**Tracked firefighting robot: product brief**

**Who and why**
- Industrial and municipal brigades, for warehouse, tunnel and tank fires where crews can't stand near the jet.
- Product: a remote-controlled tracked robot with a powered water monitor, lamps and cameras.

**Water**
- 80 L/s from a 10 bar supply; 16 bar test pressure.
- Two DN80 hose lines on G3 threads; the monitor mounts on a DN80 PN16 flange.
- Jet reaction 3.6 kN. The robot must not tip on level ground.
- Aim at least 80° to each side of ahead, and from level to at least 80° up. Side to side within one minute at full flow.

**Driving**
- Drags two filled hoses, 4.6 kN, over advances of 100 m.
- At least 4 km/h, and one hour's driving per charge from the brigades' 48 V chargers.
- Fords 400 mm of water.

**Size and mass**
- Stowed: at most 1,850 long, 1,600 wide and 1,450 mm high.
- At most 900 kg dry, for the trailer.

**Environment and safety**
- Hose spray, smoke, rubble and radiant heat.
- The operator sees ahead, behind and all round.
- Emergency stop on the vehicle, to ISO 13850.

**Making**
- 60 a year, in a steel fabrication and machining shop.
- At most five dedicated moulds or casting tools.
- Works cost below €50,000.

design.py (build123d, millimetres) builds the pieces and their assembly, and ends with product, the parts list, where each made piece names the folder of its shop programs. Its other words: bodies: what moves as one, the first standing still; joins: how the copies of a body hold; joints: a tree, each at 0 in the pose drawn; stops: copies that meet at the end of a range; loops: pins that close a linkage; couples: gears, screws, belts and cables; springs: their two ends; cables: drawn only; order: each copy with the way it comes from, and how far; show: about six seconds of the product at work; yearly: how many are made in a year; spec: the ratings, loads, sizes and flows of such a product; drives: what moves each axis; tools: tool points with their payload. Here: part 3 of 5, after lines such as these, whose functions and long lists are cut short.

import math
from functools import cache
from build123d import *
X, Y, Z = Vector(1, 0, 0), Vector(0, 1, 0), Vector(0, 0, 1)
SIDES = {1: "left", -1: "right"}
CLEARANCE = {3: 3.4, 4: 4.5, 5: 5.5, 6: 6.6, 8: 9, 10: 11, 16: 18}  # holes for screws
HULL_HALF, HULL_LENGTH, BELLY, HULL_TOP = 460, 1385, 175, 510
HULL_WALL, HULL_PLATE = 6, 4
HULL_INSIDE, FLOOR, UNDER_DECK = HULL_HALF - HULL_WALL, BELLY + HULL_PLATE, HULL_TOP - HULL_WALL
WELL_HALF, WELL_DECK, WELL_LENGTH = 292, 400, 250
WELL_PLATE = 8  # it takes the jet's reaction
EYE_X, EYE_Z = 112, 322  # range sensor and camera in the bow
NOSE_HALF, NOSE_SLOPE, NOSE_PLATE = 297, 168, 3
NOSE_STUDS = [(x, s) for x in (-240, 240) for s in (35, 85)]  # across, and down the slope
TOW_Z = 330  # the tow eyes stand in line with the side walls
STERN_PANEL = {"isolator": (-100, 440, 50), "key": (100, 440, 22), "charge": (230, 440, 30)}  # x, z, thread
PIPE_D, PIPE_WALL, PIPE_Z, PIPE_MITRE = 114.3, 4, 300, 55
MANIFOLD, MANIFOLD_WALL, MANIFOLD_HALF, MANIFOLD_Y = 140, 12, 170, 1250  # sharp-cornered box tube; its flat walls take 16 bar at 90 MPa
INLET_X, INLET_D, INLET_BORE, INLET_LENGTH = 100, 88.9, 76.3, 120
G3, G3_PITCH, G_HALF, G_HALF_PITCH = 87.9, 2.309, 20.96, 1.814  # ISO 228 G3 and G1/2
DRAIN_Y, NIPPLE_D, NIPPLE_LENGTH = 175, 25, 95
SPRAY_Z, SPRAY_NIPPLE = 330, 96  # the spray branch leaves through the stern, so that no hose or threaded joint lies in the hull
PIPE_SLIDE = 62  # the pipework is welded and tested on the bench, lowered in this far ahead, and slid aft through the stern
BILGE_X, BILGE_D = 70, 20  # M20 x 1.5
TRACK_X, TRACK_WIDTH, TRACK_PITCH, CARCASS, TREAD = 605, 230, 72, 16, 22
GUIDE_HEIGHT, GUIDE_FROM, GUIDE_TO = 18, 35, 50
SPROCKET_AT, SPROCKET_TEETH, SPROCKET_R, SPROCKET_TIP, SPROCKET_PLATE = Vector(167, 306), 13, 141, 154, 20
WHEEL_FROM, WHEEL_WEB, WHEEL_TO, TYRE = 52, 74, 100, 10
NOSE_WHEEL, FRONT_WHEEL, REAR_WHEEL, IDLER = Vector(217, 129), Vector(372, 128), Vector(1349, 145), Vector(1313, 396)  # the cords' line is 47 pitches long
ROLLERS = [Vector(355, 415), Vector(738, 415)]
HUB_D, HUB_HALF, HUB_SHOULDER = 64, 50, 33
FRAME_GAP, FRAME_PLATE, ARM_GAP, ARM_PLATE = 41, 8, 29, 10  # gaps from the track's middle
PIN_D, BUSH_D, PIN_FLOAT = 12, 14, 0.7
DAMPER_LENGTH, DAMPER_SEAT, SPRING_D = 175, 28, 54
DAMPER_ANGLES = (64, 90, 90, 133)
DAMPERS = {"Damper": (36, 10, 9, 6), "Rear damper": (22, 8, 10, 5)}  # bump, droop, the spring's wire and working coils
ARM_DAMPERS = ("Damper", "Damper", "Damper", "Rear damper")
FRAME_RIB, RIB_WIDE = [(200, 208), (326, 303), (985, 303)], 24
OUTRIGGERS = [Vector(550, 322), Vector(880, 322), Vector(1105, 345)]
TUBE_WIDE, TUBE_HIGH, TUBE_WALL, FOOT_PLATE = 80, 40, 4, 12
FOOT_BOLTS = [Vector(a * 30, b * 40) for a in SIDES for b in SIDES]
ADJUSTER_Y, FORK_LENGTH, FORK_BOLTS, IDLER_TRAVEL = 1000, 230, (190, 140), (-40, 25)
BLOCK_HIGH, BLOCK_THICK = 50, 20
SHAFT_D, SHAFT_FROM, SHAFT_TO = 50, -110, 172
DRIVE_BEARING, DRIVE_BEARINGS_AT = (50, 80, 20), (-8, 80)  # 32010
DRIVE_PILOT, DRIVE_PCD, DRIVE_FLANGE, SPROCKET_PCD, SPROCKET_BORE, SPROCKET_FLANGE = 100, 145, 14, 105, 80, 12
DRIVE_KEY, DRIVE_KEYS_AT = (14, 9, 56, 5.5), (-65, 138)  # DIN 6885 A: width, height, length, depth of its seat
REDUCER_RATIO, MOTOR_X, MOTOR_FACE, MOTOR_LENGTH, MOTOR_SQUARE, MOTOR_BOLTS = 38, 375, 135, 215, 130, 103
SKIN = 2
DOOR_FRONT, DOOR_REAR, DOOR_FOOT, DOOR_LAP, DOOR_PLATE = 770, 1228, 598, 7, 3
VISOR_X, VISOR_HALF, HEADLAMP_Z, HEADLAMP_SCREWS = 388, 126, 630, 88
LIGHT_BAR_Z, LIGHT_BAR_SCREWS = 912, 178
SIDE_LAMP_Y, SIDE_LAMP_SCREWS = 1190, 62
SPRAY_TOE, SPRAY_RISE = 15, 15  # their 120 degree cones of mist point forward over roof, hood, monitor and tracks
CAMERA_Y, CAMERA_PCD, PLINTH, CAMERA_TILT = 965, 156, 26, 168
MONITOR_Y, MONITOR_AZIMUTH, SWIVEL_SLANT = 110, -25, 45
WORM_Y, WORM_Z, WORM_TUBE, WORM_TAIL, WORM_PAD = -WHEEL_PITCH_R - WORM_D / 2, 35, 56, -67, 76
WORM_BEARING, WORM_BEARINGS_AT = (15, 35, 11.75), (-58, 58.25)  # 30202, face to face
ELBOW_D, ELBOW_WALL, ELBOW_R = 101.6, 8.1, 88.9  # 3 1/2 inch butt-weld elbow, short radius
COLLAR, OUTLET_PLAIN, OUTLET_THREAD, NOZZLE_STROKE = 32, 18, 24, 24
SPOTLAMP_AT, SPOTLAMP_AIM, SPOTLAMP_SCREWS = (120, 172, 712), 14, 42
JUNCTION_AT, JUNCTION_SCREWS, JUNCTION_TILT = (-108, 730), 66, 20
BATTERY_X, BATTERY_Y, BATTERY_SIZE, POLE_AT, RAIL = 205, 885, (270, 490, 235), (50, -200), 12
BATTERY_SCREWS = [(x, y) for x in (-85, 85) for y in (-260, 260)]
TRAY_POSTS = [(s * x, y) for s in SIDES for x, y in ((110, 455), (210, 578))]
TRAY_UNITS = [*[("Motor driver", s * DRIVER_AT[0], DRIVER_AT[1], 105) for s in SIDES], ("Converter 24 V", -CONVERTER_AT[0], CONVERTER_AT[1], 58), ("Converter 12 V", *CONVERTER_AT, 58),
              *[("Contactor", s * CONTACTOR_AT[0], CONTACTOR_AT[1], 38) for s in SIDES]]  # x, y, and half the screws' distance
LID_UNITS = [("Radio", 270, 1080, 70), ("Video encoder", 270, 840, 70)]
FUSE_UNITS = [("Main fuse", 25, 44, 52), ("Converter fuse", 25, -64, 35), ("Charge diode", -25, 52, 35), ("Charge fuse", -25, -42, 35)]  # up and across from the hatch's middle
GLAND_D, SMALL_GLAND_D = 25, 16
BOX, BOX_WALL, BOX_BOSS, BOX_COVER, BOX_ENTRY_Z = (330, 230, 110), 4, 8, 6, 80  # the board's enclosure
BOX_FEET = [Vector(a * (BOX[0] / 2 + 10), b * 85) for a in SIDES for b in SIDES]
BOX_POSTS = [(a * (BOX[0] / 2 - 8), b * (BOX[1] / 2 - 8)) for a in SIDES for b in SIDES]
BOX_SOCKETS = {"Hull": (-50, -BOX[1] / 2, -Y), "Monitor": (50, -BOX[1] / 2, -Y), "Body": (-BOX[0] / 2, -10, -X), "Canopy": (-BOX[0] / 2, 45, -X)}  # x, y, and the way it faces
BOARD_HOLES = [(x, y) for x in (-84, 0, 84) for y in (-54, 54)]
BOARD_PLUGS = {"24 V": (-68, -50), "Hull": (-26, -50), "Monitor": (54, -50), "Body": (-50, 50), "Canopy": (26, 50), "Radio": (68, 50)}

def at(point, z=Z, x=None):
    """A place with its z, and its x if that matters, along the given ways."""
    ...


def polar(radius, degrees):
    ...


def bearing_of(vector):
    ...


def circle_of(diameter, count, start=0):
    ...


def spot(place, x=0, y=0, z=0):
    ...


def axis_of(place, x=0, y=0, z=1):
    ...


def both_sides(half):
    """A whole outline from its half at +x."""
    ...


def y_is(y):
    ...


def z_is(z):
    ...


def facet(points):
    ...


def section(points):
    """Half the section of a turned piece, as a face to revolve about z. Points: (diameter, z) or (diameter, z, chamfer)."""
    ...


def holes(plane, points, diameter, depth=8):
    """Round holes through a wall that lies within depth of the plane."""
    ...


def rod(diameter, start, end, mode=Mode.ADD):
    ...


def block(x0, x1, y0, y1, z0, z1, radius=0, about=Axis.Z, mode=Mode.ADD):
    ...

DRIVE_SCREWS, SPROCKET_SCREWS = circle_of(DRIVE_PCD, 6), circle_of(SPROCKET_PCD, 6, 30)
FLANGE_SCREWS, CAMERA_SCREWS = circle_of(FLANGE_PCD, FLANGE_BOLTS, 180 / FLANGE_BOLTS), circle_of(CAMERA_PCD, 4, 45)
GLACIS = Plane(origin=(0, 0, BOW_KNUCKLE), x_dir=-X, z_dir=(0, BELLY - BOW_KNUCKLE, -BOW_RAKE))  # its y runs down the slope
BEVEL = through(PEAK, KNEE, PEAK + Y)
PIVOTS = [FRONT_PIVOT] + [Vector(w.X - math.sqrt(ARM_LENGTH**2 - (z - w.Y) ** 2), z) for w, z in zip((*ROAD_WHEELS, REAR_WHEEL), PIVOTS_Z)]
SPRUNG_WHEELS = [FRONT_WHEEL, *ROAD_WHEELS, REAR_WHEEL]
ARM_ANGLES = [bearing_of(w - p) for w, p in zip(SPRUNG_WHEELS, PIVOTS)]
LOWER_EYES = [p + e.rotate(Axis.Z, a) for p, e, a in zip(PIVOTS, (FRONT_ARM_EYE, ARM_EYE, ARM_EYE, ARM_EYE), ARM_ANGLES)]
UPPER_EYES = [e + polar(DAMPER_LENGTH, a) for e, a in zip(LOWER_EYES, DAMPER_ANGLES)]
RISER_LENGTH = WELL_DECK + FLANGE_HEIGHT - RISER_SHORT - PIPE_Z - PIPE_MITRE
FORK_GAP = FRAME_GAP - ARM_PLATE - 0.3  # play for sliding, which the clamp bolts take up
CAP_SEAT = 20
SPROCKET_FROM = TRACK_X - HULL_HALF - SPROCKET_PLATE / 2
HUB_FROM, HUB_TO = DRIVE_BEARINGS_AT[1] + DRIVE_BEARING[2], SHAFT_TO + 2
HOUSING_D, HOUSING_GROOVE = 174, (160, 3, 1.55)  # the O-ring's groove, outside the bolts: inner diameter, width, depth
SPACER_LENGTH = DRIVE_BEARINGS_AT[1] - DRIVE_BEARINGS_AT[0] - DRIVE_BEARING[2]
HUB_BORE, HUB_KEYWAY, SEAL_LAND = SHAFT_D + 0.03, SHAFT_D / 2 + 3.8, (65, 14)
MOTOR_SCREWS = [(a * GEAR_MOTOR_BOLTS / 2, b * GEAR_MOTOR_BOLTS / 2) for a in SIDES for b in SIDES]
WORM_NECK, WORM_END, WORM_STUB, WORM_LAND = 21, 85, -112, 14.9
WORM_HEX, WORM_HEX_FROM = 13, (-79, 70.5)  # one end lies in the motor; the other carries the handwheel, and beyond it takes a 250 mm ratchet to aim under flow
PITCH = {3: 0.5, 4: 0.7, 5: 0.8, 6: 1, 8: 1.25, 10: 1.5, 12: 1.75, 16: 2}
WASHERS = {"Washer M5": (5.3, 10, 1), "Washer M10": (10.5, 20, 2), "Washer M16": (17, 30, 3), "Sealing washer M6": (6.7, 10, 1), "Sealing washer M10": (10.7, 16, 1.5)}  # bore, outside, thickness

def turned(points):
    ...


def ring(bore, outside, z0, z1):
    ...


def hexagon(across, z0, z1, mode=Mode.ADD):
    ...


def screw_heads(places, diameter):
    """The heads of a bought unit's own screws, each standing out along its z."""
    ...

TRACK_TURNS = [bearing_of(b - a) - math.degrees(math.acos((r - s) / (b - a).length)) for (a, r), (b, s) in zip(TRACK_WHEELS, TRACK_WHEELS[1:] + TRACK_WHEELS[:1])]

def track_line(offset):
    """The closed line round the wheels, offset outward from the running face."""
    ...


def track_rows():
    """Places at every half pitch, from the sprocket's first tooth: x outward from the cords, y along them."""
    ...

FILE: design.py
def make_track():
    half, base, top = TRACK_WIDTH / 2, CARCASS / 2 - 5, CARCASS / 2 + TREAD

    def lug(outline, z, taper):
        return Solid.make_loft([Wire.make_polygon([(x, u * k, z + v - math.copysign(cut, v)) for u, v in outline]) for x, k, cut in ((base, 1, 0), (top, 0.74, taper))], ruled=True)

    blocks = [lug([(-17, -18), (0, -27), (17, -18), (17, 18), (0, 27), (-17, 18)], z, 3) for z in (-86, -29, 29, 86)]
    bars = [lug([(-13, -w), (13, -w), (13, w), (-13, w)], z, 2) for z, w in ((-72, 41), (0, 28), (72, 41))]
    guides = [Solid.make_loft([Wire.make_polygon([(x, -w, s * a), (x, w, s * a), (x, w, s * b), (x, -w, s * b)])
                               for x, w, a, b in ((-2, 14, GUIDE_FROM, GUIDE_TO), (-CARCASS / 2 - GUIDE_HEIGHT, 7, GUIDE_FROM + 2, GUIDE_TO - 3))], ruled=True) for s in SIDES]
    pocket = Solid.make_box(19, 32, SPROCKET_PLATE + 6, Plane((-12.5, -16, -SPROCKET_PLATE / 2 - 3)))
    rows = track_rows()
    with BuildPart() as track:
        extrude(Face(track_line(CARCASS), [track_line(-0.3)]), amount=half, both=True, dir=Z)  # the wheels press 0.3 into it
        add([row * part for i, row in enumerate(rows) for part in (bars + guides if i % 2 else blocks)], clean=False)
        add([row * pocket for row in rows[::2]], mode=Mode.SUBTRACT, clean=False)
    return track.part


DAMPER_TUBE = 105


def damper_eye(z, half):
    rod(26, (-12, 0, z), (12, 0, z))
    rod(18, (-half + 0.7, 0, z), (half - 0.7, 0, z))
    rod(PIN_D + 0.05, (-half, 0, z), (half, 0, z), Mode.SUBTRACT)


def make_damper_body(kind):
    bump, droop, _, _ = DAMPERS[kind]
    floor = -DAMPER_TUBE + 5
    roof = floor + droop + 8 + bump
    with BuildPart() as body:
        revolve(section([(0, -8), (22, -8), (22, 6 - DAMPER_SEAT), (SPRING_D, 6 - DAMPER_SEAT, 1), (SPRING_D, -DAMPER_SEAT), (32, -DAMPER_SEAT), (32, -DAMPER_TUBE, 1),
                         (12.1, -DAMPER_TUBE), (12.1, floor), (25, floor), (25, roof), (0, roof)]))
        damper_eye(0, FRAME_GAP)
    return body.part


def make_damper_rod(kind):
    piston, seat = -DAMPER_TUBE + 5 + DAMPERS[kind][1], DAMPER_SEAT - DAMPER_LENGTH
    with BuildPart() as part:
        revolve(section([(0, piston + 8), (24.9, piston + 8), (24.9, piston), (12, piston), (12, seat), (SPRING_D, seat), (SPRING_D, seat - 6, 1), (22, seat - 6),
                         (22, 8 - DAMPER_LENGTH), (0, 8 - DAMPER_LENGTH)]))
        damper_eye(-DAMPER_LENGTH, ARM_GAP)
    return part.part


SPRING_LENGTH = DAMPER_LENGTH - 2 * DAMPER_SEAT


def make_damper_spring(kind):
    _, _, wire, coils = DAMPERS[kind]
    coil = Edge.make_helix(SPRING_LENGTH / coils, SPRING_LENGTH + wire, (SPRING_D - wire) / 2, center=(0, 0, -wire / 2))
    with BuildPart() as spring:
        with BuildSketch(Plane(coil @ 0, z_dir=coil % 0)):
            Circle(wire / 2)
        sweep(path=coil, is_frenet=True)
        block(-SPRING_D, SPRING_D, -SPRING_D, SPRING_D, 0, SPRING_LENGTH, mode=Mode.INTERSECT)  # ground ends
    return spring.part


# ---------------------------------------------------------------- Track drives, bought
INPUT_Z = MOTOR_X - HULL_INSIDE
MOTOR_HOLES = [(a * MOTOR_BOLTS / 2, b * MOTOR_BOLTS / 2) for a in SIDES for b in SIDES]


def make_reducer_case():
    half = MOTOR_SQUARE / 2
    with BuildPart() as case:
        revolve(section([(0, 0), (190, 0, 6), (190, -155, 14), (0, -155)]))
        block(0, MOTOR_FACE, -half, half, INPUT_Z - half, INPUT_Z + half, 10, Axis.X)
        revolve(section([(0, 0), (DRIVE_PILOT + 0.1, 0), (DRIVE_PILOT + 0.1, -13), (70.1, -13), (70.1, -30), (170, -30), (170, -132), (70.1, -132), (70.1, -148), (0, -148)]), mode=Mode.SUBTRACT)
        rod(40.1, (47, 0, INPUT_Z), (MOTOR_FACE, 0, INPUT_Z), Mode.SUBTRACT)
        rod(62.1, (MOTOR_FACE - 36.1, 0, INPUT_Z), (MOTOR_FACE - 17.9, 0, INPUT_Z), Mode.SUBTRACT)
        rod(110.1, (MOTOR_FACE - 4, 0, INPUT_Z), (MOTOR_FACE, 0, INPUT_Z), Mode.SUBTRACT)
        holes(Plane.XY, DRIVE_SCREWS, 10, 20)
        holes(Plane((MOTOR_FACE, 0, INPUT_Z), x_dir=Y, z_dir=X), MOTOR_HOLES, 8, 18)
    return case.part


def make_reducer_output():
    bore = SHAFT_D + 0.04
    with BuildPart() as output:
        revolve(section([(bore, -14), (70, -14), (70, -30.1), (78, -30.1), (78, INPUT_Z - 21), (156, INPUT_Z - 21), (156, -122), (78, -122), (78, -131.9), (70, -131.9), (70, -146), (bore, -146)]))
        block(0, HUB_KEYWAY, -DRIVE_KEY[0] / 2, DRIVE_KEY[0] / 2, -146, -14, mode=Mode.SUBTRACT)
    return output.part


def motor_shaft(play, z0, z1):
    """22 mm, with two flats."""
    return Solid.make_cylinder(11 + play, z1 - z0, z_is(z0)) & Solid.make_box(30, 18 + 2 * play, z1 - z0, Plane((-15, -9 - play, z0)))


def make_reducer_input():
    with BuildPart() as pinion:
        revolve(section([(0, 88), (40, 88, 3), (40, 36), (62, 36), (62, 18), (40, 18), (40, 5), (0, 5)]))
        add(motor_shaft(0.03, 5, 44), mode=Mode.SUBTRACT)
    return pinion.part


def make_motor_stator():
    half = MOTOR_SQUARE / 2
    with BuildPart() as stator:
        revolve(section([(30.1, 3.5), (110, 3.5), (110, 0), (126, 0), (126, -MOTOR_LENGTH, 2), (30.1, -MOTOR_LENGTH), (30.1, -190), (72, -190), (72, -25), (30.1, -25)]))
        add(Solid.make_box(MOTOR_SQUARE, MOTOR_SQUARE, 14, Plane((-half, -half, -14))).cut(Solid.make_cylinder(50, 14, z_is(-14))))
        block(-32, 32, 50, 92, -170, -100, 5, Axis.Y)  # terminal box
        holes(Plane.XY, MOTOR_HOLES, CLEARANCE[8], 14)
    return stator.part


def make_motor_rotor():
    with BuildPart() as rotor:
        revolve(section([(0, 4), (30, 4), (30, -25.2), (70, -25.2), (70, -189.8), (30, -189.8), (30, -MOTOR_LENGTH + 1), (19, -MOTOR_LENGTH + 1), (19, -220), (96, -220), (96, -228),
                         (19, -228), (19, -262), (10, -262), (10, -288), (0, -288)]))  # with the brake's disc
        add(motor_shaft(0, 4, 42))
    return rotor.part


def make_motor_brake():
    z = -MOTOR_LENGTH
    return turned([(100, z), (122, z), (122, z - 48, 2), (21, z - 48), (21, -228.3), (100, -228.3)])

def make_motor_encoder():
    z = -MOTOR_LENGTH - 48
    return turned([(10.1, z), (58, z), (58, z - 34, 2), (0, z - 34), (0, -290), (10.1, -290)])


# ---------------------------------------------------------------- Electrics, bought
def make_battery():
    wide, long, high = BATTERY_SIZE
    with BuildPart() as battery:
        block(-wide / 2, wide / 2, -long / 2, long / 2, 0, high, 8)
        block(-110, 110, -long / 2 - 28, long / 2 + 28, 0, 5, 5)
        holes(Plane.XY, BATTERY_SCREWS, CLEARANCE[8])
        for s in SIDES:
            rod(18, (s * POLE_AT[0], POLE_AT[1], high), (s * POLE_AT[0], POLE_AT[1], high + 12))
            block(-60, 60, s * 130 - 6, s * 130 + 6, high, high + 22, 4, Axis.Y)  # handles
            block(-48, 48, s * 130 - 6, s * 130 + 6, high, high + 14, mode=Mode.SUBTRACT)
    return battery.part


UNIT_SIZES = {"Motor driver": (130, 190, 56, [(x, 78) for x in (-48, -24, 0, 24, 48)]), "Converter 24 V": (80, 100, 39, []), "Converter 12 V": (74, 96, 32, []),
              "Contactor": (56, 56, 58, [(-14, 0), (14, 0)]), "Main fuse": (42, 84, 34, [(0, -28), (0, 28)]), "Radio": (84, 120, 36, []), "Video encoder": (84, 120, 30, []),
              **{name: (30, 50, 30, [(0, -15), (0, 15)]) for name in ("Converter fuse", "Charge fuse", "Charge diode")}}  # and their studs


def make_unit(name):
    """A boxed unit on a foot with two screw holes."""
    wide, long, high, studs = UNIT_SIZES[name]
    half = next(u[3] for u in TRAY_UNITS + LID_UNITS + FUSE_UNITS if u[0] == name)
    with BuildPart() as unit:
        block(-wide / 2, wide / 2, -long / 2, long / 2, 0, high, 27 if name == "Contactor" else 4)
        block(-wide / 2 + 6, wide / 2 - 6, -half - 8, half + 8, 0, 4, 4)
        holes(Plane.XY, [(0, -half), (0, half)], CLEARANCE[5])
        for x, y in studs:
            rod(10, (x, y, high), (x, y, high + 8))
        for i in range(int(wide // 12) * (wide > 60)):
            block(-wide / 2 + 8 + i * 11, -wide / 2 + 13 + i * 11, -long / 2, long / 2 - 36, high - 6, high, mode=Mode.SUBTRACT)  # fins
    return unit.part


BOX_ENTRIES = {**{name: (at((x, y, BOX_ENTRY_Z), way, X * x if way.Y else Z), GLAND_D) for name, (x, y, way) in BOX_SOCKETS.items()},
               "Radio": (at((BOX[0] / 2, BOARD_PLUGS["Radio"][1], BOX_ENTRY_Z), X), SMALL_GLAND_D)}


def make_control_box():
    x, y, high = BOX[0] / 2, BOX[1] / 2, BOX[2]
    with BuildPart() as box:
        block(-x, x, -y, y, 0, high, 8)
        for s in SIDES:
            block(-x - 19, x + 19, s * BOX_FEET[0].Y - 12, s * BOX_FEET[0].Y + 12, 0, 4, 4)
        block(BOX_WALL - x, x - BOX_WALL, BOX_WALL - y, y - BOX_WALL, BOX_WALL, high, 4, mode=Mode.SUBTRACT)
        for points, diameter, top in ((BOX_POSTS, 14, high), (BOARD_HOLES, 10, BOX_BOSS)):
            for p in points:
                rod(diameter, (*p, BOX_WALL), (*p, top))
        holes(z_is(high), BOX_POSTS, 5, 12)
        holes(z_is(BOX_BOSS), BOARD_HOLES, 3, 6)
        holes(Plane.XY, BOX_FEET, CLEARANCE[5])
        for place, d in BOX_ENTRIES.values():
            holes(Plane(place), [(0, 0)], d, BOX_WALL + 1)
    return box.part


def make_control_box_cover():
    with BuildPart() as cover:
        block(-BOX[0] / 2, BOX[0] / 2, -BOX[1] / 2, BOX[1] / 2, 0, BOX_COVER, 8)
        block(16 - BOX[0] / 2, BOX[0] / 2 - 16, 16 - BOX[1] / 2, BOX[1] / 2 - 16, 0, 3, 8, mode=Mode.SUBTRACT)
        holes(Plane.XY, BOX_POSTS, CLEARANCE[5])
    return cover.part


def make_eye():
    """An M30 barrel with a bezel: the range sensor and the fixed cameras."""
    return turned([(0, -48), (30, -48, 1), (30, 0), (36, 0), (36, 5, 1.5), (22, 5), (22, 2), (0, 2)])


def make_eye_window():
    return turned([(0, 2), (22, 2), (22, 3.5), (0, 3.5)])


def make_panel_switch(head):
    with BuildPart() as switch:
        revolve(section([(0, -50), (21, -50), (21, -14), (22, -14), (22, 0), (29.5, 0), (29.5, 11), (20, 11), (20, 20), (head, 20), (head, 20 + head / 2.2, head / 7), (0, 20 + head / 2.2)]))
    return switch.part


def make_charge_socket():
    return turned([(0, -36), (30, -36, 1), (30, 0), (42, 0), (42, 4), (38, 4), (38, 26, 3), (0, 26)])


ISOLATOR_DEPTH, ISOLATOR_STUDS = 60, 12


def make_isolator():
    d = STERN_PANEL["isolator"][2]
    with BuildPart() as switch:
        revolve(section([(0, 10 - ISOLATOR_DEPTH), (d - 2, 10 - ISOLATOR_DEPTH, 1), (d - 2, -14), (d, -14), (d, 0), (66, 0), (66, 6, 2), (52, 6), (52, 16, 2), (0, 16)]))
        block(-6, 6, -25, 25, 16, 34, 4)
        for s in SIDES:
            rod(10, (s * ISOLATOR_STUDS, 0, -ISOLATOR_DEPTH), (s * ISOLATOR_STUDS, 0, 0))
    return switch.part


SOCKET_DEPTH, PLUG_THREAD, PLUG_ELBOW, PLUG_TAIL = 14, (24, 8, 20), 38, 40


def make_harness_socket():
    d, start, end = PLUG_THREAD
    with BuildPart() as part:
        revolve(section([(0, -SOCKET_DEPTH), (20, -SOCKET_DEPTH), (20, -8), (GLAND_D, -8, 0.5), (GLAND_D, 0), (d, 0), (d, end, 0.5), (20.1, end, 0.5), (20.1, start), (0, start)]))
        hexagon(30, 0, 5)
        block(8.5, 10.5, -1, 1, start, end - 2)  # its key
    return part.part


def make_harness_plug():
    """Angled; its leads leave along x."""
    d, start, end = PLUG_THREAD
    with BuildPart() as part:
        revolve(section([(0, start + 1), (20, start + 1, 0.5), (20, end), (d, end), (d, start), (32, start, 1), (32, end + 4, 1), (27, end + 4), (27, PLUG_ELBOW + 16, 3), (0, PLUG_ELBOW + 16)]))
        rod(24, (0, 0, PLUG_ELBOW), (PLUG_TAIL, 0, PLUG_ELBOW))
        block(8.4, 10.5, -1.1, 1.1, start, end - 1, mode=Mode.SUBTRACT)
    return part.part


def make_antenna():
    return turned([(0, -14), (16, -14), (16, 0), (22, 0), (22, 8), (17, 8), (17, 62), (12, 68), (11, 398, 2), (0, 398)])


def make_beacon_base():
    return turned([(0, -14), (16, -14), (16, 0), (76, 0), (76, 7, 1), (0, 7)])


def make_beacon_dome():
    with BuildPart() as dome:
        revolve(section([(0, 7), (74, 7), (70, 84), (0, 84)]))
        fillet(dome.edges().filter_by(GeomType.CIRCLE).sort_by(Axis.Z)[-1], 31)
    return dome.part


LAMPS = {"Headlamp": (156, 40, 38, 6, 1, HEADLAMP_SCREWS), "Light bar": (326, 70, 70, 12, 2, LIGHT_BAR_SCREWS)}  # length, height, depth, LEDs along and up, screws
LED_PITCH = 22


def make_lamp_housing(name):
    long, high, deep, along, up, screw = LAMPS[name]
    with BuildPart() as housing:
        block(-long / 2, long / 2, -high / 2, high / 2, 0, deep, high / 8, Axis.X)
        block(-screw - 8, screw + 8, -11, 11, 0, 3, 4)
        holes(Plane.XY, [(-screw, 0), (screw, 0)], CLEARANCE[5])
        for rim, top in ((2, deep - 1), (0, deep)):  # the lens sits behind a bezel
            block(-along * LED_PITCH / 2 - rim, along * LED_PITCH / 2 + rim, -up * LED_PITCH / 2 - rim, up * LED_PITCH / 2 + rim, deep - 9, top, 3, mode=Mode.SUBTRACT)
        for s in SIDES:
            block(s * (long / 2 + 1.5) - 1.5, s * (long / 2 + 1.5) + 1.5, -11, 11, 0, deep / 2 + 10, 1, Axis.X)  # the bracket's ear and its bolt
            add(at((s * (long / 2 + 3), 0, deep / 2), X * s) * turned([(0, 0), (12, 0), (12, 2, 1), (0, 2)]))
            for k in range(3):
                block(-long / 2 + 8, long / 2 - 8, s * high / 2 - 4, s * high / 2 + 4, deep * (0.2 + 0.16 * k), deep * (0.28 + 0.16 * k), mode=Mode.SUBTRACT)  # fins
    return housing.part


def make_lamp_lens(name):
    _, _, deep, along, up, _ = LAMPS[name]
    with BuildPart() as lens:
        block(-along * LED_PITCH / 2 - 2, along * LED_PITCH / 2 + 2, -up * LED_PITCH / 2 - 2, up * LED_PITCH / 2 + 2, deep - 9, deep - 1, 3)
        with Locations((0, 0, deep - 4)), GridLocations(LED_PITCH, LED_PITCH, along, up):
            Cone(3, 10, 6, mode=Mode.SUBTRACT)
    return lens.part


SIDE_BEAM = Pos(0, 2, 31) * Rot(90 - BEVEL.z_dir.get_angle(Z), 0, 0)


def make_side_lamp():
    with BuildPart() as lamp:
        block(-SIDE_LAMP_SCREWS - 8, SIDE_LAMP_SCREWS + 8, -11, 11, 0, 3, 4)
        block(-40, 40, -7, 7, 3, 20)
        with Locations(SIDE_BEAM):
            Box(104, 36, 34)
        screw_heads([SIDE_BEAM * at((s * 52, y, 0), X * s) for s in SIDES for y in (-9, 9)], 7)
        holes(Plane.XY, [(s * SIDE_LAMP_SCREWS, 0) for s in SIDES], CLEARANCE[5])
    return lamp.part


def make_side_lamp_lens():
    with BuildPart() as lens:
        with BuildSketch(Plane(SIDE_BEAM).offset(17)):
            RectangleRounded(100, 32, 5)
        extrude(amount=4)
    return lens.part


# ---------------------------------------------------------------- Pan-tilt camera, bought
POD_X, POD_FRONT, POD_REAR = 126, -70, 88


def make_camera_base():
    with BuildPart() as base:
        revolve(section([(0, 0), (188, 0), (188, 6, 1), (140, 6, 3), (140, 83, 1), (40, 83), (40, 104), (60, 104), (60, 112), (0, 112)]))
        holes(Plane.XY, CAMERA_SCREWS, CLEARANCE[6])
    return base.part


def make_camera_yoke():
    with BuildPart() as yoke:
        with Locations((0, 0, CAMERA_TILT)):
            Cylinder(61, 162, rotation=(0, 90, 0))
        fillet(yoke.edges().filter_by(GeomType.CIRCLE), 16)
        revolve(section([(0, 83.2), (130, 83.2), (118, CAMERA_TILT), (0, CAMERA_TILT)]))
        revolve(section([(0, 83), (40.1, 83), (40.1, 103.9), (62, 103.9), (62, 112.5), (0, 112.5)]), mode=Mode.SUBTRACT)
        rod(36.1, (-90, 0, CAMERA_TILT), (90, 0, CAMERA_TILT), Mode.SUBTRACT)
        with BuildSketch(Plane.YZ):  # the seam of its halves
            Rectangle(140, 2 * (CAMERA_TILT + 70))
            Polygon(*both_sides([(63.5, 83), (57.5, CAMERA_TILT)]), align=None, mode=Mode.SUBTRACT)
            with Locations((0, CAMERA_TILT)):
                Circle(59.5, mode=Mode.SUBTRACT)
        extrude(amount=0.6, both=True, mode=Mode.SUBTRACT)
        for s in SIDES:
            for end in SIDES:
                rod(9, (s * 10, end * 59, 116), (s * 50, end * 59, 116), Mode.SUBTRACT)  # pockets of the screws that join them
    return yoke.part


def make_camera_pods():
    """About the tilt axis; they look along -y."""
    with BuildPart() as pods:
        rod(36, (-POD_X, 0, 0), (POD_X, 0, 0))
        for s in SIDES:
            x = s * POD_X
            rod(60, (s * 81.2, 0, 0), (x, 0, 0))
            block(x - 39, x + 39, POD_FRONT, POD_REAR - 4, -44, 42, 33, Axis.Y)
            shield = Solid.make_box(88, POD_REAR - POD_FRONT + 12, 82, Plane((x - 44, POD_FRONT - 12, -34)))  # sun shield
            add(shield.fillet(34, shield.edges().filter_by(Axis.Y).group_by(Axis.Z)[-1]).cut(
                Solid.make_cylinder(43, 12, Plane((x, POD_FRONT - 12, 1), z_dir=Y)), Solid.make_box(90, 12, 50, Plane((x - 45, POD_FRONT - 12, -35)))))
            rod(66, (x, POD_FRONT, 0), (x, POD_FRONT + 4, 0), Mode.SUBTRACT)
            screw_heads([at((x + s * 44, y, -6), X * s) for y in (-30, 55)], 6)
    return pods.part


def make_camera_window():
    return turned([(0, 0), (38, 0), (38, 3), (0, 3)])


def make_infrared_window():
    with BuildPart() as window:
        revolve(section([(0, 0), (66, 0), (66, 3), (0, 3)]))
        holes(z_is(3), [(0, 0), *circle_of(42, 7)], 15, 1.5)
    return window.part


# ---------------------------------------------------------------- Monitor's bought parts
def make_elbow(wall=ELBOW_WALL):
    with BuildPart() as elbow:
        with BuildSketch():
            Circle(ELBOW_D / 2)
            Circle(ELBOW_D / 2 - wall, mode=Mode.SUBTRACT)
        revolve(axis=Axis((ELBOW_R, 0, 0), Y), revolution_arc=SWIVEL_SLANT)
    return elbow.part


GEAR_MOTOR_LENGTHS = {"slew": 160, "elevation": 120}


def make_gear_motor(swivel):
    length = GEAR_MOTOR_LENGTHS[swivel]
    with BuildPart() as motor:
        revolve(section([(0, -length), (62, -length), (62, -6), (0, -6)]))
        fillet(motor.edges().sort_by(Axis.Z)[0], 18)
        block(-31, 31, -31, 31, -6, 0, 5)
        add(turned([(29, 0), (WORM_BEARING[1] - 0.1, 0), (WORM_BEARING[1] - 0.1, 6, 0.5), (29, 6)]))
        revolve(section([(0, 0), (24.1, 0), (24.1, -12), (32, -12), (32, -20.2), (0, -20.2)]), mode=Mode.SUBTRACT)
        holes(Plane.XY, MOTOR_SCREWS, CLEARANCE[5], 6)
        block(-8, 8, -2, 2, -length - 5, -length, 1.5)  # a quarter turn releases the brake
    return motor.part


def make_gear_motor_shaft():
    with BuildPart() as shaft:
        revolve(section([(0, 5), (24, 5, 0.5), (24, -12.1), (31.8, -12.1), (31.8, -20), (0, -20)]))
        hexagon(WORM_HEX, WORM_PAD - WORM_END - 1, 5, Mode.SUBTRACT)
    return shaft.part


HANDWHEEL_HUB = 25


def make_handwheel():
    with BuildPart() as wheel:
        revolve(section([(0, 0), (HANDWHEEL_HUB, 0), (HANDWHEEL_HUB, 12), (50, 12), (50, 8), (62, 8, 3), (62, 22, 3), (50, 22), (50, 18), (0, 18)]))
        hexagon(WORM_HEX, 0, 18, Mode.SUBTRACT)
        holes(z_is(15), circle_of(37, 5), 10)
        rod(4, (0, 0, 5), (0, HANDWHEEL_HUB, 5), Mode.SUBTRACT)
    return wheel.part


ACTUATOR_AT = polar(92, 250)


def make_nozzle_body():
    with BuildPart() as body:
        revolve(section([(G3, 0), (114, 0, 2), (114, 46, 2), (108, 46), (108, 76), (112, 76), (112, 80), (104, 80), (104, 166 + NOZZLE_STROKE), (116, 166 + NOZZLE_STROKE), (116, 200), (92, 200), (74, 180),
                         (74, OUTLET_THREAD), (G3, OUTLET_THREAD)]))
        revolve(section([(0, 60), (18, 75), (18, 185), (76, 212), (76, 218), (20, 218), (20, 246, 3), (0, 246)]))  # stem and baffle
        rod(8, ACTUATOR_AT * 0.5 + Z * 61, ACTUATOR_AT + Z * 61, Mode.SUBTRACT)
        block(-40, 40, -2, 2, 80, 130)
        block(-2, 2, -40, 40, 80, 130)
        with Locations((0, 0, 22)), PolarLocations(57, 4, 45):
            Box(10, 14, 26)  # lugs for the spanner
    return body.part


def make_nozzle_actuator():
    with BuildPart() as actuator:
        with BuildSketch(z_is(46)):
            Circle(112 / 2)  # its band round the nozzle
            with Locations(ACTUATOR_AT * 0.75):
                Rectangle(46, 30, rotation=bearing_of(ACTUATOR_AT))
        extrude(amount=30)
        add(Pos(ACTUATOR_AT) * turned([(0, 44), (46, 44, 4), (46, 146, 3), (0, 146)]))
        rod(108, (0, 0, 0), (0, 0, 80), Mode.SUBTRACT)
        rod(8, ACTUATOR_AT * 0.52 + Z * 61, ACTUATOR_AT + Z * 61)  # a dowel clocks it
        rod(10.1, ACTUATOR_AT + Z * 105, ACTUATOR_AT + Z * 146, Mode.SUBTRACT)
    return actuator.part


def make_nozzle_sleeve():
    with BuildPart() as sleeve:
        revolve(section([(104.2, 80), (122, 80), (134, 112), (130, 112), (130, 166), (168, 174, 3), (172, 208), (190, 210, 2), (190, 226, 3), (160, 226), (117, 202), (117, 166), (104.2, 166)]))
        with Locations((0, 0, 228)), PolarLocations(84, 30):
            Box(12, 7, 6)  # fog teeth
        with Locations((0, 0, 192)), PolarLocations(85, 12, 2):
            Box(8, 14, 36)  # the bumper's ribs
        rod(10, ACTUATOR_AT + Z * 108, ACTUATOR_AT + Z * 212)
        screw_heads([at(p + Z * 158, p) for p in circle_of(130, 4, 20)], 7)
    return sleeve.part


def make_spotlamp():
    with BuildPart() as lamp:
        add(at((0, 0, 46), X) * turned([(0, -55), (66, -55, 6), (66, -14), (70, -14), (70, -4), (66, -4), (66, 22), (80, 26), (80, 52, 3), (58, 52), (54, 44), (0, 44)]))
        block(-30, 30, -SPOTLAMP_SCREWS - 7, SPOTLAMP_SCREWS + 7, 0, 4, 4)
        block(-30, 20, -14, 14, 4, 20)
        for s in SIDES:
            block(-24, 8, s * 34.5 - 2, s * 34.5 + 2, 3, 58, 1, Axis.Y)  # the cheeks of its stirrup
            screw_heads([at((-8, s * 36.5, z), Y * s) for z in (34, 50)], 7)
        holes(Plane.XY, [(0, s * SPOTLAMP_SCREWS) for s in SIDES], CLEARANCE[5], 4)
    return lamp.part


def make_spotlamp_glass():
    return turned([(0, 44), (53, 44), (53, 47), (0, 47)])


def make_junction_box():
    with BuildPart() as box:
        block(-54, 54, -38, 38, 0, 58, 5)
        block(-JUNCTION_SCREWS - 8, JUNCTION_SCREWS + 8, -14, 14, 0, 4, 4)
        block(-56, 56, -40, 40, 48, 60, 6)
        holes(Plane.XY, [(s * JUNCTION_SCREWS, 0) for s in SIDES], CLEARANCE[5])
    return box.part


# ---------------------------------------------------------------- Fittings, bought
def make_coupling():
    with BuildPart() as coupling:
        revolve(section([(G3, 0), (104, 0, 2), (104, 30), (118, 40), (118, 88), (100, 98), (100, 108), (126, 108, 2), (126, 130, 2), (76, 130), (76, 24), (G3, 24)]))
        with Locations((0, 0, 137)), PolarLocations(50, 2):
            Box(12, 34, 14)  # claws
    return coupling.part


def valve_socket():
    hexagon(30, 0, 16)
    rod(G_HALF, (0, 0, 0), (0, 0, 12), Mode.SUBTRACT)


def make_drain_valve():
    with BuildPart() as valve:
        rod(28, (0, 0, 12), (0, 0, 27))
        rod(17, (0, 0, 18), (0, -34, 18))
        valve_socket()
        revolve(section([(0, 12), (13, 12), (13, 15), (18.1, 15), (18.1, 24.1), (8.1, 24.1), (8.1, 27), (0, 27)]), mode=Mode.SUBTRACT)
        rod(9, (0, 0, 19), (0, -34, 19), Mode.SUBTRACT)
    return valve.part


def make_drain_lever():
    with BuildPart() as lever:
        revolve(section([(0, 15.1), (18, 15.1), (18, 24), (8, 24), (8, 30), (0, 30)]))
        with BuildSketch(Plane.YZ):
            Polygon((-8, 27.2), (24, 27.2), (46, 11), (115, 11), (115, 14), (47, 14), (25, 30.2), (-8, 30.2), align=None)
        extrude(amount=9, both=True)
    return lever.part


def make_spray_valve():
    with BuildPart() as valve:
        block(-17, 17, -17, 17, 14, 48, 4)
        rod(14, (0, -17, 31), (0, -42, 31))  # hose tail
        valve_socket()
        rod(36, (0, 0, 48), (0, 0, 93))  # coil
        rod(9, (0, 0, 12), (0, 0, 37), Mode.SUBTRACT)
        rod(8, (0, 0, 31), (0, -42, 31), Mode.SUBTRACT)
    return valve.part


def make_bilge_plug():  # DIN 908, with its sealing ring
    with BuildPart() as part:
        revolve(section([(0, -12), (BILGE_D, -12, 1), (BILGE_D, 0), (25, 0), (25, 5, 0.5), (0, 5)]))
        hexagon(10, -3, 5, Mode.SUBTRACT)
    return part.part


UNION_AT, UNION_ELBOW, UNION_TAIL = 12, 31, 42


def make_hose_tee():
    end = -UNION_AT - 12
    with BuildPart() as tee:
        revolve(section([(0, end), (G_HALF, end, 1), (G_HALF, -8), (GLAND_D, -8), (GLAND_D, 0), (20, 0), (20, 40, 2), (0, 40)]))
        hexagon(30, 0, 8)
        rod(14, (-34, 0, 26), (34, 0, 26))
        rod(9, (0, 0, end), (0, 0, 26), Mode.SUBTRACT)
        rod(9.5, (-34, 0, 26), (34, 0, 26), Mode.SUBTRACT)
    return tee.part


def make_hose_union():
    with BuildPart() as union:
        rod(20, (0, 0, 14), (0, 0, UNION_ELBOW + 11))
        rod(14, (0, 0, UNION_ELBOW), (UNION_TAIL, 0, UNION_ELBOW))
        valve_socket()
        rod(9, (0, 0, 12), (0, 0, UNION_ELBOW + 6), Mode.SUBTRACT)
        rod(8, (0, 0, UNION_ELBOW), (UNION_TAIL, 0, UNION_ELBOW), Mode.SUBTRACT)
    return union.part


def make_spray_head():
    """Its nozzle points along x, and a little upward."""
    nozzle = at((0, 0, 38), X.rotate(Axis.Y, -SPRAY_RISE))
    with BuildPart() as head:
        revolve(section([(0, -34), (14, -34, 1), (14, -14), (G_HALF, -14), (G_HALF, 0), (28, 0), (28, 7), (15, 9), (15, 24), (24, 28), (24, 52, 3), (0, 52)]))
        add(nozzle * turned([(0, 0), (14, 0), (14, 28, 1.5), (0, 28)]))
        rod(8, (0, 0, -34), (0, 0, 44), Mode.SUBTRACT)
        add(nozzle * turned([(0, 0), (6, 0), (6, 22), (2.5, 24), (2.5, 26), (9.5, 28), (0, 28)]), mode=Mode.SUBTRACT)
    return head.part


HINGE_OUT, HINGE_OPEN = 8, 110


def make_hinge_leaf():
    stop = [Vector(*p).rotate(Axis.Z, HINGE_OPEN) for p in ((3, -11), (-2, -11), (-2, -6))]
    with BuildPart() as leaf:
        with BuildSketch():
            Polygon((-HINGE_OUT, 26), (-3, 26), (-3, 12), *[(p.X, p.Y) for p in stop], (0, 0), (-HINGE_OUT, 3), align=None)
            Circle(5)
        extrude(amount=15, both=True)
        add(ring(5, 10.6, -7.1, 7.1), mode=Mode.SUBTRACT)
    return leaf.part


def make_hinge_strap():
    with BuildPart() as strap:
        block(DOOR_PLATE - HINGE_OUT, -2, -26, -6.5, -15, 15)
        block(DOOR_PLATE - HINGE_OUT, -2, -7, 0, -7, 7)
        rod(10, (0, 0, -7), (0, 0, 7))
        rod(5.1, (0, 0, -7), (0, 0, 7), Mode.SUBTRACT)
    return strap.part


def make_lock_body():
    return turned([(12.1, -16), (19, -16), (19, 0), (26, 0), (26, 4, 2), (15.1, 4), (15.1, 0), (12.1, 0)])


def make_lock_plug():
    with BuildPart() as plug:
        revolve(section([(0, -16.1), (12, -16.1), (12, 0.1), (15, 0.1), (15, 5), (0, 5)]))
        block(-2, 2, -7, 7, 5, 14, 1.5)  # wing to turn it by
        block(-4, 4, -4, 4, -18.8, -16.1)
        rod(5, (0, 0, -19), (0, 0, -7), Mode.SUBTRACT)
    return plug.part


def make_lock_cam():
    grip, ramp = SKIN + DOOR_PLATE + 0.4, (5, 1.5)  # over four coats of powder; either edge draws a door in that stands 1.5 proud
    with BuildPart() as cam:
        with BuildSketch(Plane.XZ):
            Polygon((-8, -19), (19, -19), (19, -grip - 3), (34, -grip - 3), (34, -grip), (16, -grip), (16, -16.1), (-8, -16.1), align=None)
        extrude(amount=8, both=True)
        for s in SIDES:
            add(Solid.extrude(facet([(15, s * 8, -grip), (15, s * (8 - ramp[0]), -grip), (15, s * 8, -grip - ramp[1])]), X * 20), mode=Mode.SUBTRACT)
        block(-4.05, 4.05, -4.05, 4.05, -19, -16, mode=Mode.SUBTRACT)
    return cam.part


# ---------------------------------------------------------------- Where every copy goes, and in what order
PLACES, BODIES, JOINS, ORDER = {}, {"frame": []}, [], []
JOINTS, STOPS, LOOPS, COUPLES, SPRINGS, DRIVES = [], [], [], [], [], []


def copy(piece, place, body="frame"):
    PLACES.setdefault(piece, []).append(place)
    BODIES.setdefault(body, []).append(f"{piece}-{len(PLACES[piece])}")
    return BODIES[body][-1]


def move(steps, names, way=None, travel=40, **more):
    """One step of assembly; way is where the pieces come from."""
    steps.append({"put": list(names), **({"from": Vector(way).normalized(), "travel": travel} if way is not None else {}), **more})
    return names


def fit(steps, piece, place, way=None, travel=40, body="frame", **joins):
    """Places a copy and puts it in; joins such as weld=[...] name what it is joined to."""
    name, = move(steps, [copy(piece, place, body)], way, travel)
    JOINS.extend([name, other, how] for how, others in joins.items() for other in others)
    return name


def fasten(steps, piece, places, travel=45, body="frame", then=()):
    """Screws or nuts, each along its own z; then: the rest of their way, from there outward."""
    names, way = [copy(piece, place, body) for place in places], axis_of(places[0])
    return move(steps, names, path=[way * travel, *then]) if then else move(steps, names, way, travel)


def washered(steps, washer, piece, places, travel=45, body="frame", then=()):
    """Screws or nuts, each on a washer."""
    fasten(steps, washer, places, travel, body, then)
    return fasten(steps, piece, [place * Pos(0, 0, WASHERS[washer][2]) for place in places], travel, body, then)


def unit(steps, parts, way, travel=60):
    """The parts of one bought unit: (piece, place) or (piece, place, body)."""
    return move(steps, [copy(*part) for part in parts], way, travel)


def group(steps, name, inner, way=None, travel=40, **more):
    steps.append({"group": name, "steps": inner})
    move(steps, ["@" + name], way, travel, **more)


def joint(name, kind, on, point, axis, **more):
    JOINTS.append({"name": name, "type": kind, "on": on, "moves": name, "at": Vector(point), "axis": Vector(axis), **more})


def bearing(steps, name, place, way, travel, inner, outer, shaft=None, bore=None):
    rings = unit(steps, [(name + " inner ring", place, inner), (name + " outer ring", place, outer)], way, travel)
    JOINS.extend([ring, seat, "press"] for ring, seat in zip(rings, (shaft, bore)) if seat)
    return rings


def clinched(steps, d, places, sheet, body="frame"):
    JOINS.extend([nut, sheet, "press"] for nut in fasten(steps, f"Clinch nut M{d}", places, 8, body))


def side_view(x, point, angle=0):
    return Plane.YZ.offset(x).location * Pos(point) * Rot(0, 0, angle)


def mirrored(point, s):
    return Vector(s * point.X, point.Y, point.Z)


def lay_hull(steps):
    tub = fit(steps, "Hull tub", Location())
    sides = {s: fit(steps, "Hull side", side_view(s * (HULL_HALF - HULL_WALL / 2) - HULL_WALL / 2, (0, 0)), X * s, weld=[tub]) for s in SIDES}
    for s in SIDES:
        fit(steps, "Battery rail", Pos(0, BATTERY_Y + s * BATTERY_SCREWS[1][1], FLOOR), Z, 400, weld=[tub])
        fit(steps, "Tow eye", side_view(s * HULL_INSIDE, (HULL_LENGTH, TOW_Z)), Y, weld=[tub, sides[s]])
    for x, y in TRAY_POSTS:
        fit(steps, "Tray post", Pos(x, y, FLOOR), Z, 400, weld=[tub])
    pipes, bend = [], Vector(0, MONITOR_Y, PIPE_Z)
    manifold = fit(pipes, "Manifold", Pos(0, MANIFOLD_Y, PIPE_Z))
    for s in SIDES:
        fit(pipes, "Manifold end", at((s * MANIFOLD_HALF, MANIFOLD_Y, PIPE_Z), X * s), X * s, weld=[manifold])
    branches = [fit(pipes, piece, at((x, MANIFOLD_Y + MANIFOLD / 2, z), Y), Y, weld=[manifold])
                for piece, x, z in (("Spray nipple", 0, SPRAY_Z), ("Inlet", INLET_X, PIPE_Z), ("Inlet", -INLET_X, PIPE_Z))]
    main = fit(pipes, "Main pipe", at(bend + Y * PIPE_MITRE, Y, -Z), -Y, weld=[manifold])
    mitre = fit(pipes, "Pipe mitre", at(bend + Z * PIPE_MITRE, Y - Z, -Y - Z), -Y, weld=[main])
    riser = fit(pipes, "Riser", at(bend + Z * (PIPE_MITRE + RISER_LENGTH), -Z, -Y), Z, weld=[mitre])
    outfall = fit(pipes, "Drain nipple", at((0, DRAIN_Y, PIPE_Z - PIPE_D / 2), -Z), -Z, weld=[main])
    group(steps, "pipework", pipes, path=[Y * -PIPE_SLIDE, Z * 400])
    JOINS.extend([branch, tub, "weld"] for branch in branches)  # from outside
    fit(steps, "Belly plate", Pos(0, DRAIN_Y, BELLY - WELL_PLATE), -Z, weld=[tub, outfall])
    fit(steps, "Fuse plate", FUSES, Z, 160, weld=[sides[-1]])
    bow = fit(steps, "Bow plate", y_is(HULL_PLATE).location, -Y, weld=[tub, *sides.values()])
    well = fit(steps, "Well", Location(), Z, 150, weld=[bow])
    fit(steps, "Deck flange", Pos(0, MONITOR_Y, WELL_DECK), Z, weld=[well, riser])
    shoulders = []
    for s in SIDES:
        cheek = fit(steps, "Cheek", side_view(s * (WELL_HALF + HULL_PLATE / 2) - HULL_PLATE / 2, (0, 0)), Z, 150, weld=[well, bow])
        shoulders.append(fit(steps, "Shoulder", Pos(WELL_HALF + HULL_PLATE if s > 0 else -HULL_INSIDE, 0, 0), Z, 150, weld=[cheek, bow, sides[s]]))
    fit(steps, "Hull deck", Pos(0, 0, UNDER_DECK), Z, weld=[tub, well, *shoulders, *sides.values()])

    drain = at((0, DRAIN_Y, PIPE_Z - PIPE_D / 2 - NIPPLE_LENGTH + 12), -Z) * Rot(0, 0, -20)
    valve, lever = unit(steps, [("Drain valve", drain), ("Drain lever", drain, "drain")], -Z)
    joint("drain", "hinge", "frame", drain.position, -Z, range=[0, 90], holds_by=[lever, valve])
    fasten(steps, "Bilge plug", [at((BILGE_X, DRAIN_Y, BELLY - WELL_PLATE), -Z)], 14, then=[X * 40])
    nose, studs = [], [GLACIS.location * Pos(x, s, NOSE_PLATE) * Rot(180, 0, 0) for x, s in NOSE_STUDS]
    plate = fit(nose, "Nose plate", Location())
    JOINS.extend([stud, plate, "press"] for stud in move(nose, [copy("Nose stud", place) for place in studs], GLACIS.z_dir, 25))
    group(steps, "nose", nose, GLACIS.z_dir)
    washered(steps, "Sealing washer M6", "Nut M6", [place * Pos(0, 0, NOSE_PLATE + HULL_PLATE) for place in studs], 16, then=[Y * 440, Z * 350])
    fit(steps, "Spray valve", SPRAY_VALVE, Y)
    for s, name in ((1, "Front camera"), (-1, "Range sensor")):
        place = at((s * EYE_X, 0, EYE_Z), -Y)
        unit(steps, [(name, place), (name + " window", place)], -Y)
        fit(steps, "Hose coupling", at((s * INLET_X, MANIFOLD_Y + MANIFOLD / 2 + INLET_LENGTH - 24, PIPE_Z), Y), Y)


def lay_drive(steps, s):
    side, out = SIDES[s], X * s
    track, rotor = side + " track", side + " rotor"
    wall = at((s * HULL_HALF, SPROCKET_AT.X, SPROCKET_AT.Y), out, Y)
    inside, motor = wall * Pos(0, 0, -HULL_WALL), at((s * MOTOR_X, SPROCKET_AT.X + MOTOR_FACE, SPROCKET_AT.Y), -Y, X)
    shaft_place = wall * Rot(0, 0, s * TRACK_TURNS[-1])
    _, output, pinion = move(steps, [copy("Reducer case", inside), copy("Reducer output", shaft_place * Pos(0, 0, -HULL_WALL), track), copy("Reducer input", motor, rotor)],
                             path=[out * -2, Y * 365, out * -68, Z * 340])
    axle = []
    housing = fit(axle, "Bearing housing", wall)
    bearing(axle, "Drive bearing", wall * Pos(0, 0, DRIVE_BEARINGS_AT[0]), -out, 40, track, "frame", bore=housing)
    shaft = fit(axle, "Drive shaft", shaft_place, -out, 200, track)
    fit(axle, "Bearing spacer", wall * Pos(0, 0, DRIVE_BEARINGS_AT[1] - SPACER_LENGTH), out, 170, track)
    bearing(axle, "Drive bearing", wall * Pos(0, 0, DRIVE_BEARINGS_AT[1]), out, 100, track, "frame", bore=housing)
    fit(axle, "Shaft seal", wall * Pos(0, 0, HUB_FROM + 2), out, 80, press=[housing])
    fit(axle, "Housing O-ring", wall * Pos(0, 0, HOUSING_GROOVE[2] / 2), -out, 120)
    for z in DRIVE_KEYS_AT:
        fasten(axle, "Drive key", [shaft_place * at((SHAFT_D / 2 - DRIVE_KEY[3], 0, z), X, Z)], 7, track, then=[out * math.copysign(80, z)])
    group(steps, side + " axle", axle, out, 130)
    washered(steps, "Sealing washer M10", "Cap screw M10x35", [wall * Pos(p + Z * DRIVE_FLANGE) for p in DRIVE_SCREWS])
    fit(steps, "Sprocket hub", shaft_place, out, 90, track)
    sprocket = fit(steps, "Sprocket", shaft_place * Pos(0, 0, SPROCKET_FROM), out, 60, track)
    fasten(steps, "Cap screw M10x30", [shaft_place * Pos(p + Z * (SPROCKET_FROM + SPROCKET_PLATE)) for p in SPROCKET_SCREWS], body=track)
    fit(steps, "End plate", shaft_place * Pos(0, 0, HUB_TO), out, 20, track)
    fit(steps, "Hex bolt M16x35", shaft_place * Pos(0, 0, HUB_TO + 8), out, 45, track, glue=[shaft])  # thread locker
    joint(track, "hinge", "frame", (s * TRACK_X, *tuple(SPROCKET_AT)[:2]), X)
    joint(rotor, "hinge", "frame", motor.position, Y)
    COUPLES.append({"follows": rotor, "drive": track, "ratio": s * REDUCER_RATIO, "between": [pinion, output], "unit": True})
    return sprocket, motor

def arm_range(i):
    """How far an arm turns before its damper is at either end of its stroke."""
    arm, reach = LOWER_EYES[i] - PIVOTS[i], UPPER_EYES[i] - PIVOTS[i]
    now, (bump, droop, _, _) = bearing_of(reach) - bearing_of(arm), DAMPERS[ARM_DAMPERS[i]]
    return [round(now - math.degrees(math.acos((arm.length**2 + reach.length**2 - length**2) / (2 * arm.length * reach.length))), 2)
            for length in (DAMPER_LENGTH + droop, DAMPER_LENGTH - bump)]


def lay_running_gear(steps, s, sprocket):
    side, middle, out = SIDES[s], s * TRACK_X, X * s
    frame, wheels = [], []

    def across(point, offset, way):
        return at((middle + offset, point.X, point.Y), X * way, Y)

    def forked(inner, plate, place, gap, centre, body):
        hub = fit(inner, "Hub", across(centre, 0, 1), body=body)
        return hub, [fit(inner, plate, Pos(t * (gap + ARM_PLATE / 2), 0, 0) * place, X * t, 30, body, weld=[hub]) for t in SIDES]

    def pinned(piece, eye, half, body):
        fit(frame, piece, across(eye, s * half, s), out, 110, body)
        fit(frame, "Pin circlip", across(eye, -s * (half + PIN_FLOAT + 0.05), -s), -out, 8, body)

    plates = [fit(frame, "Frame plate", side_view(middle - s * (FRAME_GAP + FRAME_PLATE / 2), (0, 0)))]
    for point in OUTRIGGERS:
        tube = fit(frame, "Outrigger", at((s * (HULL_HALF + FOOT_PLATE), point.X, point.Y), out, Y), -out, weld=plates)
        fit(frame, "Foot", at((s * HULL_HALF, point.X, point.Y), out, Y), -out, weld=[tube])
    ties = [fit(frame, "Frame tie", across(point, -FRAME_GAP, 1), out, weld=plates) for point in OUTRIGGERS[:2]]
    ties.append(fit(frame, "Adjuster block", at((middle, ADJUSTER_Y, IDLER.Y), Y), out, weld=plates))
    plates.append(fit(frame, "Frame plate", side_view(middle + s * (FRAME_GAP + FRAME_PLATE / 2), (0, 0)), out, weld=ties))
    fit(frame, "Frame rib", Pos(middle + s * (FRAME_GAP + FRAME_PLATE + RIB_WIDE / 2), 0, 0), out, weld=plates[1:])
    for centre, way in ((NOSE_WHEEL, -Z), (ROLLERS[0], Z), (ROLLERS[1], Z)):
        wheels.append((fit(frame, "Hub", across(centre, 0, 1), way, 50, weld=plates), centre, "Small", "frame"))

    for i, (pivot, centre, size) in enumerate(zip(PIVOTS, SPRUNG_WHEELS, ("Large", "Road", "Road", "Large"))):
        arm, damper, piston, inner = f"{side} arm {i + 1}", f"{side} damper {i + 1}", f"{side} piston {i + 1}", []
        along = Vector(0, *tuple(polar(1, DAMPER_ANGLES[i]))[:2])
        top = at((middle, UPPER_EYES[i].X, UPPER_EYES[i].Y), along, X)
        kind = ARM_DAMPERS[i]
        bump, droop, _, _ = DAMPERS[kind]
        tube, shaft, spring = unit(frame, [(kind + " body", top, damper), (kind + " rod", top, piston), (kind + " spring", top * Pos(0, 0, DAMPER_SEAT - DAMPER_LENGTH), damper)], -Z, 220)
        pinned("Frame pin", UPPER_EYES[i], FRAME_GAP + FRAME_PLATE, "frame")
        hub, cheeks = forked(inner, "Arm plate" if i else "Front arm plate", side_view(middle, pivot, ARM_ANGLES[i]), ARM_GAP, centre, arm)
        for t, cheek in zip(SIDES, cheeks):
            fit(inner, "Pivot bush", across(pivot, t * (ARM_GAP + ARM_PLATE), -t), X * t, 15, arm, press=[cheek])
        group(frame, arm, inner, (0, 1, -0.6) if i == 0 else -Z, 180)
        pinned("Frame pin", pivot, FRAME_GAP + FRAME_PLATE, "frame")
        pinned("Arm pin", LOWER_EYES[i], ARM_GAP + ARM_PLATE, arm)
        wheels.append((hub, centre, size, arm))
        swing = arm_range(i)
        joint(arm, "hinge", "frame", (middle, pivot.X, pivot.Y), X, range=swing)
        joint(damper, "hinge", "frame", top.position, X)
        joint(piston, "slide", damper, top.position, along, range=[-droop, bump])
        LOOPS.append({"between": [piston, arm], "at": spot(top, z=-DAMPER_LENGTH), "axis": X})
        STOPS.extend({"joint": arm, "at": end, "between": [shaft, tube]} for end in swing)
        SPRINGS.append({"copy": spring, "from": [piston, spot(top, z=DAMPER_SEAT - DAMPER_LENGTH)], "to": [damper, spot(top, z=-DAMPER_SEAT)]})

    idler, adjuster, fork = side + " idler", side + " adjuster", []
    hub, cheeks = forked(fork, "Fork plate", side_view(middle, IDLER), FORK_GAP, IDLER, idler)
    nut = fit(fork, "Adjuster nut", at((middle, IDLER.X - FORK_LENGTH, IDLER.Y), Y), -Y, 30, idler, weld=cheeks)
    group(frame, idler, fork, Y, 160)
    clamps = {t: washered(frame, "Washer M10", "Hex bolt M10x20", [across(IDLER - X * y, t * (FRAME_GAP + FRAME_PLATE), t) for y in FORK_BOLTS], 30, idler) for t in SIDES}
    collar = fit(frame, "Adjuster lock nut", at((middle, ADJUSTER_Y + BLOCK_THICK + 0.1, IDLER.Y), Y), Z, 50, adjuster)
    screw, = fasten(frame, "Hex bolt M16x130", [at((middle, ADJUSTER_Y - 0.1, IDLER.Y), -Y)], 135, adjuster)
    JOINS.append([collar, screw, "glue"])  # thread locker: the nut is the screw's thrust collar
    wheels.append((hub, IDLER, "Road", idler))
    joint(adjuster, "hinge", "frame", (middle, ADJUSTER_Y, IDLER.Y), Y, range=[-t / PITCH[16] * 360 for t in reversed(IDLER_TRAVEL)])
    joint(idler, "slide", "frame", (middle, IDLER.X, IDLER.Y), Y, range=IDLER_TRAVEL, holds_by=[clamps[s][0], plates[1]])
    COUPLES.append({"follows": idler, "drive": adjuster, "ratio": -PITCH[16] / 360, "between": [nut, screw]})

    tyres, outer_wheels = [], []
    for i, (hub, centre, size, carrier) in enumerate(wheels):
        body = f"{side} wheel {i + 1}"
        first, _ = bearing(frame, "Wheel bearing", across(centre, -s * HUB_SHOULDER, -s), -out, 25, body, carrier, bore=hub)
        axle = fit(frame, "Axle", across(centre, 0, 1), out, 150, body, press=[first])
        bearing(frame, "Wheel bearing", across(centre, s * HUB_SHOULDER, s), out, 50, body, carrier, axle, hub)
        for t, stage in ((-s, frame), (s, outer_wheels)):
            place, wheel = across(centre, 0, t), []
            rim = fit(wheel, size + " rim", place, body=body)
            tyre = fit(wheel, size + " tyre", place, X * t, 55, body, glue=[rim])
            group(stage, f"{body} {SIDES[t]}", wheel, X * t, 40)
            fit(stage, "Wheel cap", place * Pos(0, 0, WHEEL_WEB), X * t, 40, body)
            fit(stage, "Cap screw M10x40", place * Pos(0, 0, WHEEL_WEB + CAP_SEAT), X * t, 55, body, glue=[axle])  # thread locker
        joint(body, "hinge", carrier, (middle, centre.X, centre.Y), X)
        tyres.append((body, tyre))
    group(steps, side + " running gear", frame, path=[out * 2, Vector(0, 200, -250)])
    washered(steps, "Sealing washer M10", "Hex bolt M10x20", [at((s * HULL_INSIDE, (p + b).X, (p + b).Y), -out) for p in OUTRIGGERS for b in FOOT_BOLTS], 90, then=[Z * 260])
    # With the idler drawn in, the endless track is hooked over the sprocket and pushed onto the inner wheels; the outer wheels then shut its guide teeth in.
    track, = move(steps, [copy("Track", side_view(middle, (0, 0)))], in_place="wound")
    steps.extend(outer_wheels)
    COUPLES.extend({"follows": body, "drive": side + " track", "between": [tyre, sprocket], "belt": track} for body, tyre in tyres)


def boxed_units(steps, units, place, travel=40):
    for name, x, y, half in units:
        fit(steps, name, place * Pos(x, y), axis_of(place), travel)
        fasten(steps, "Cap screw M5x10", [place * Pos(x, y + s * half, 4) for s in SIDES], travel)
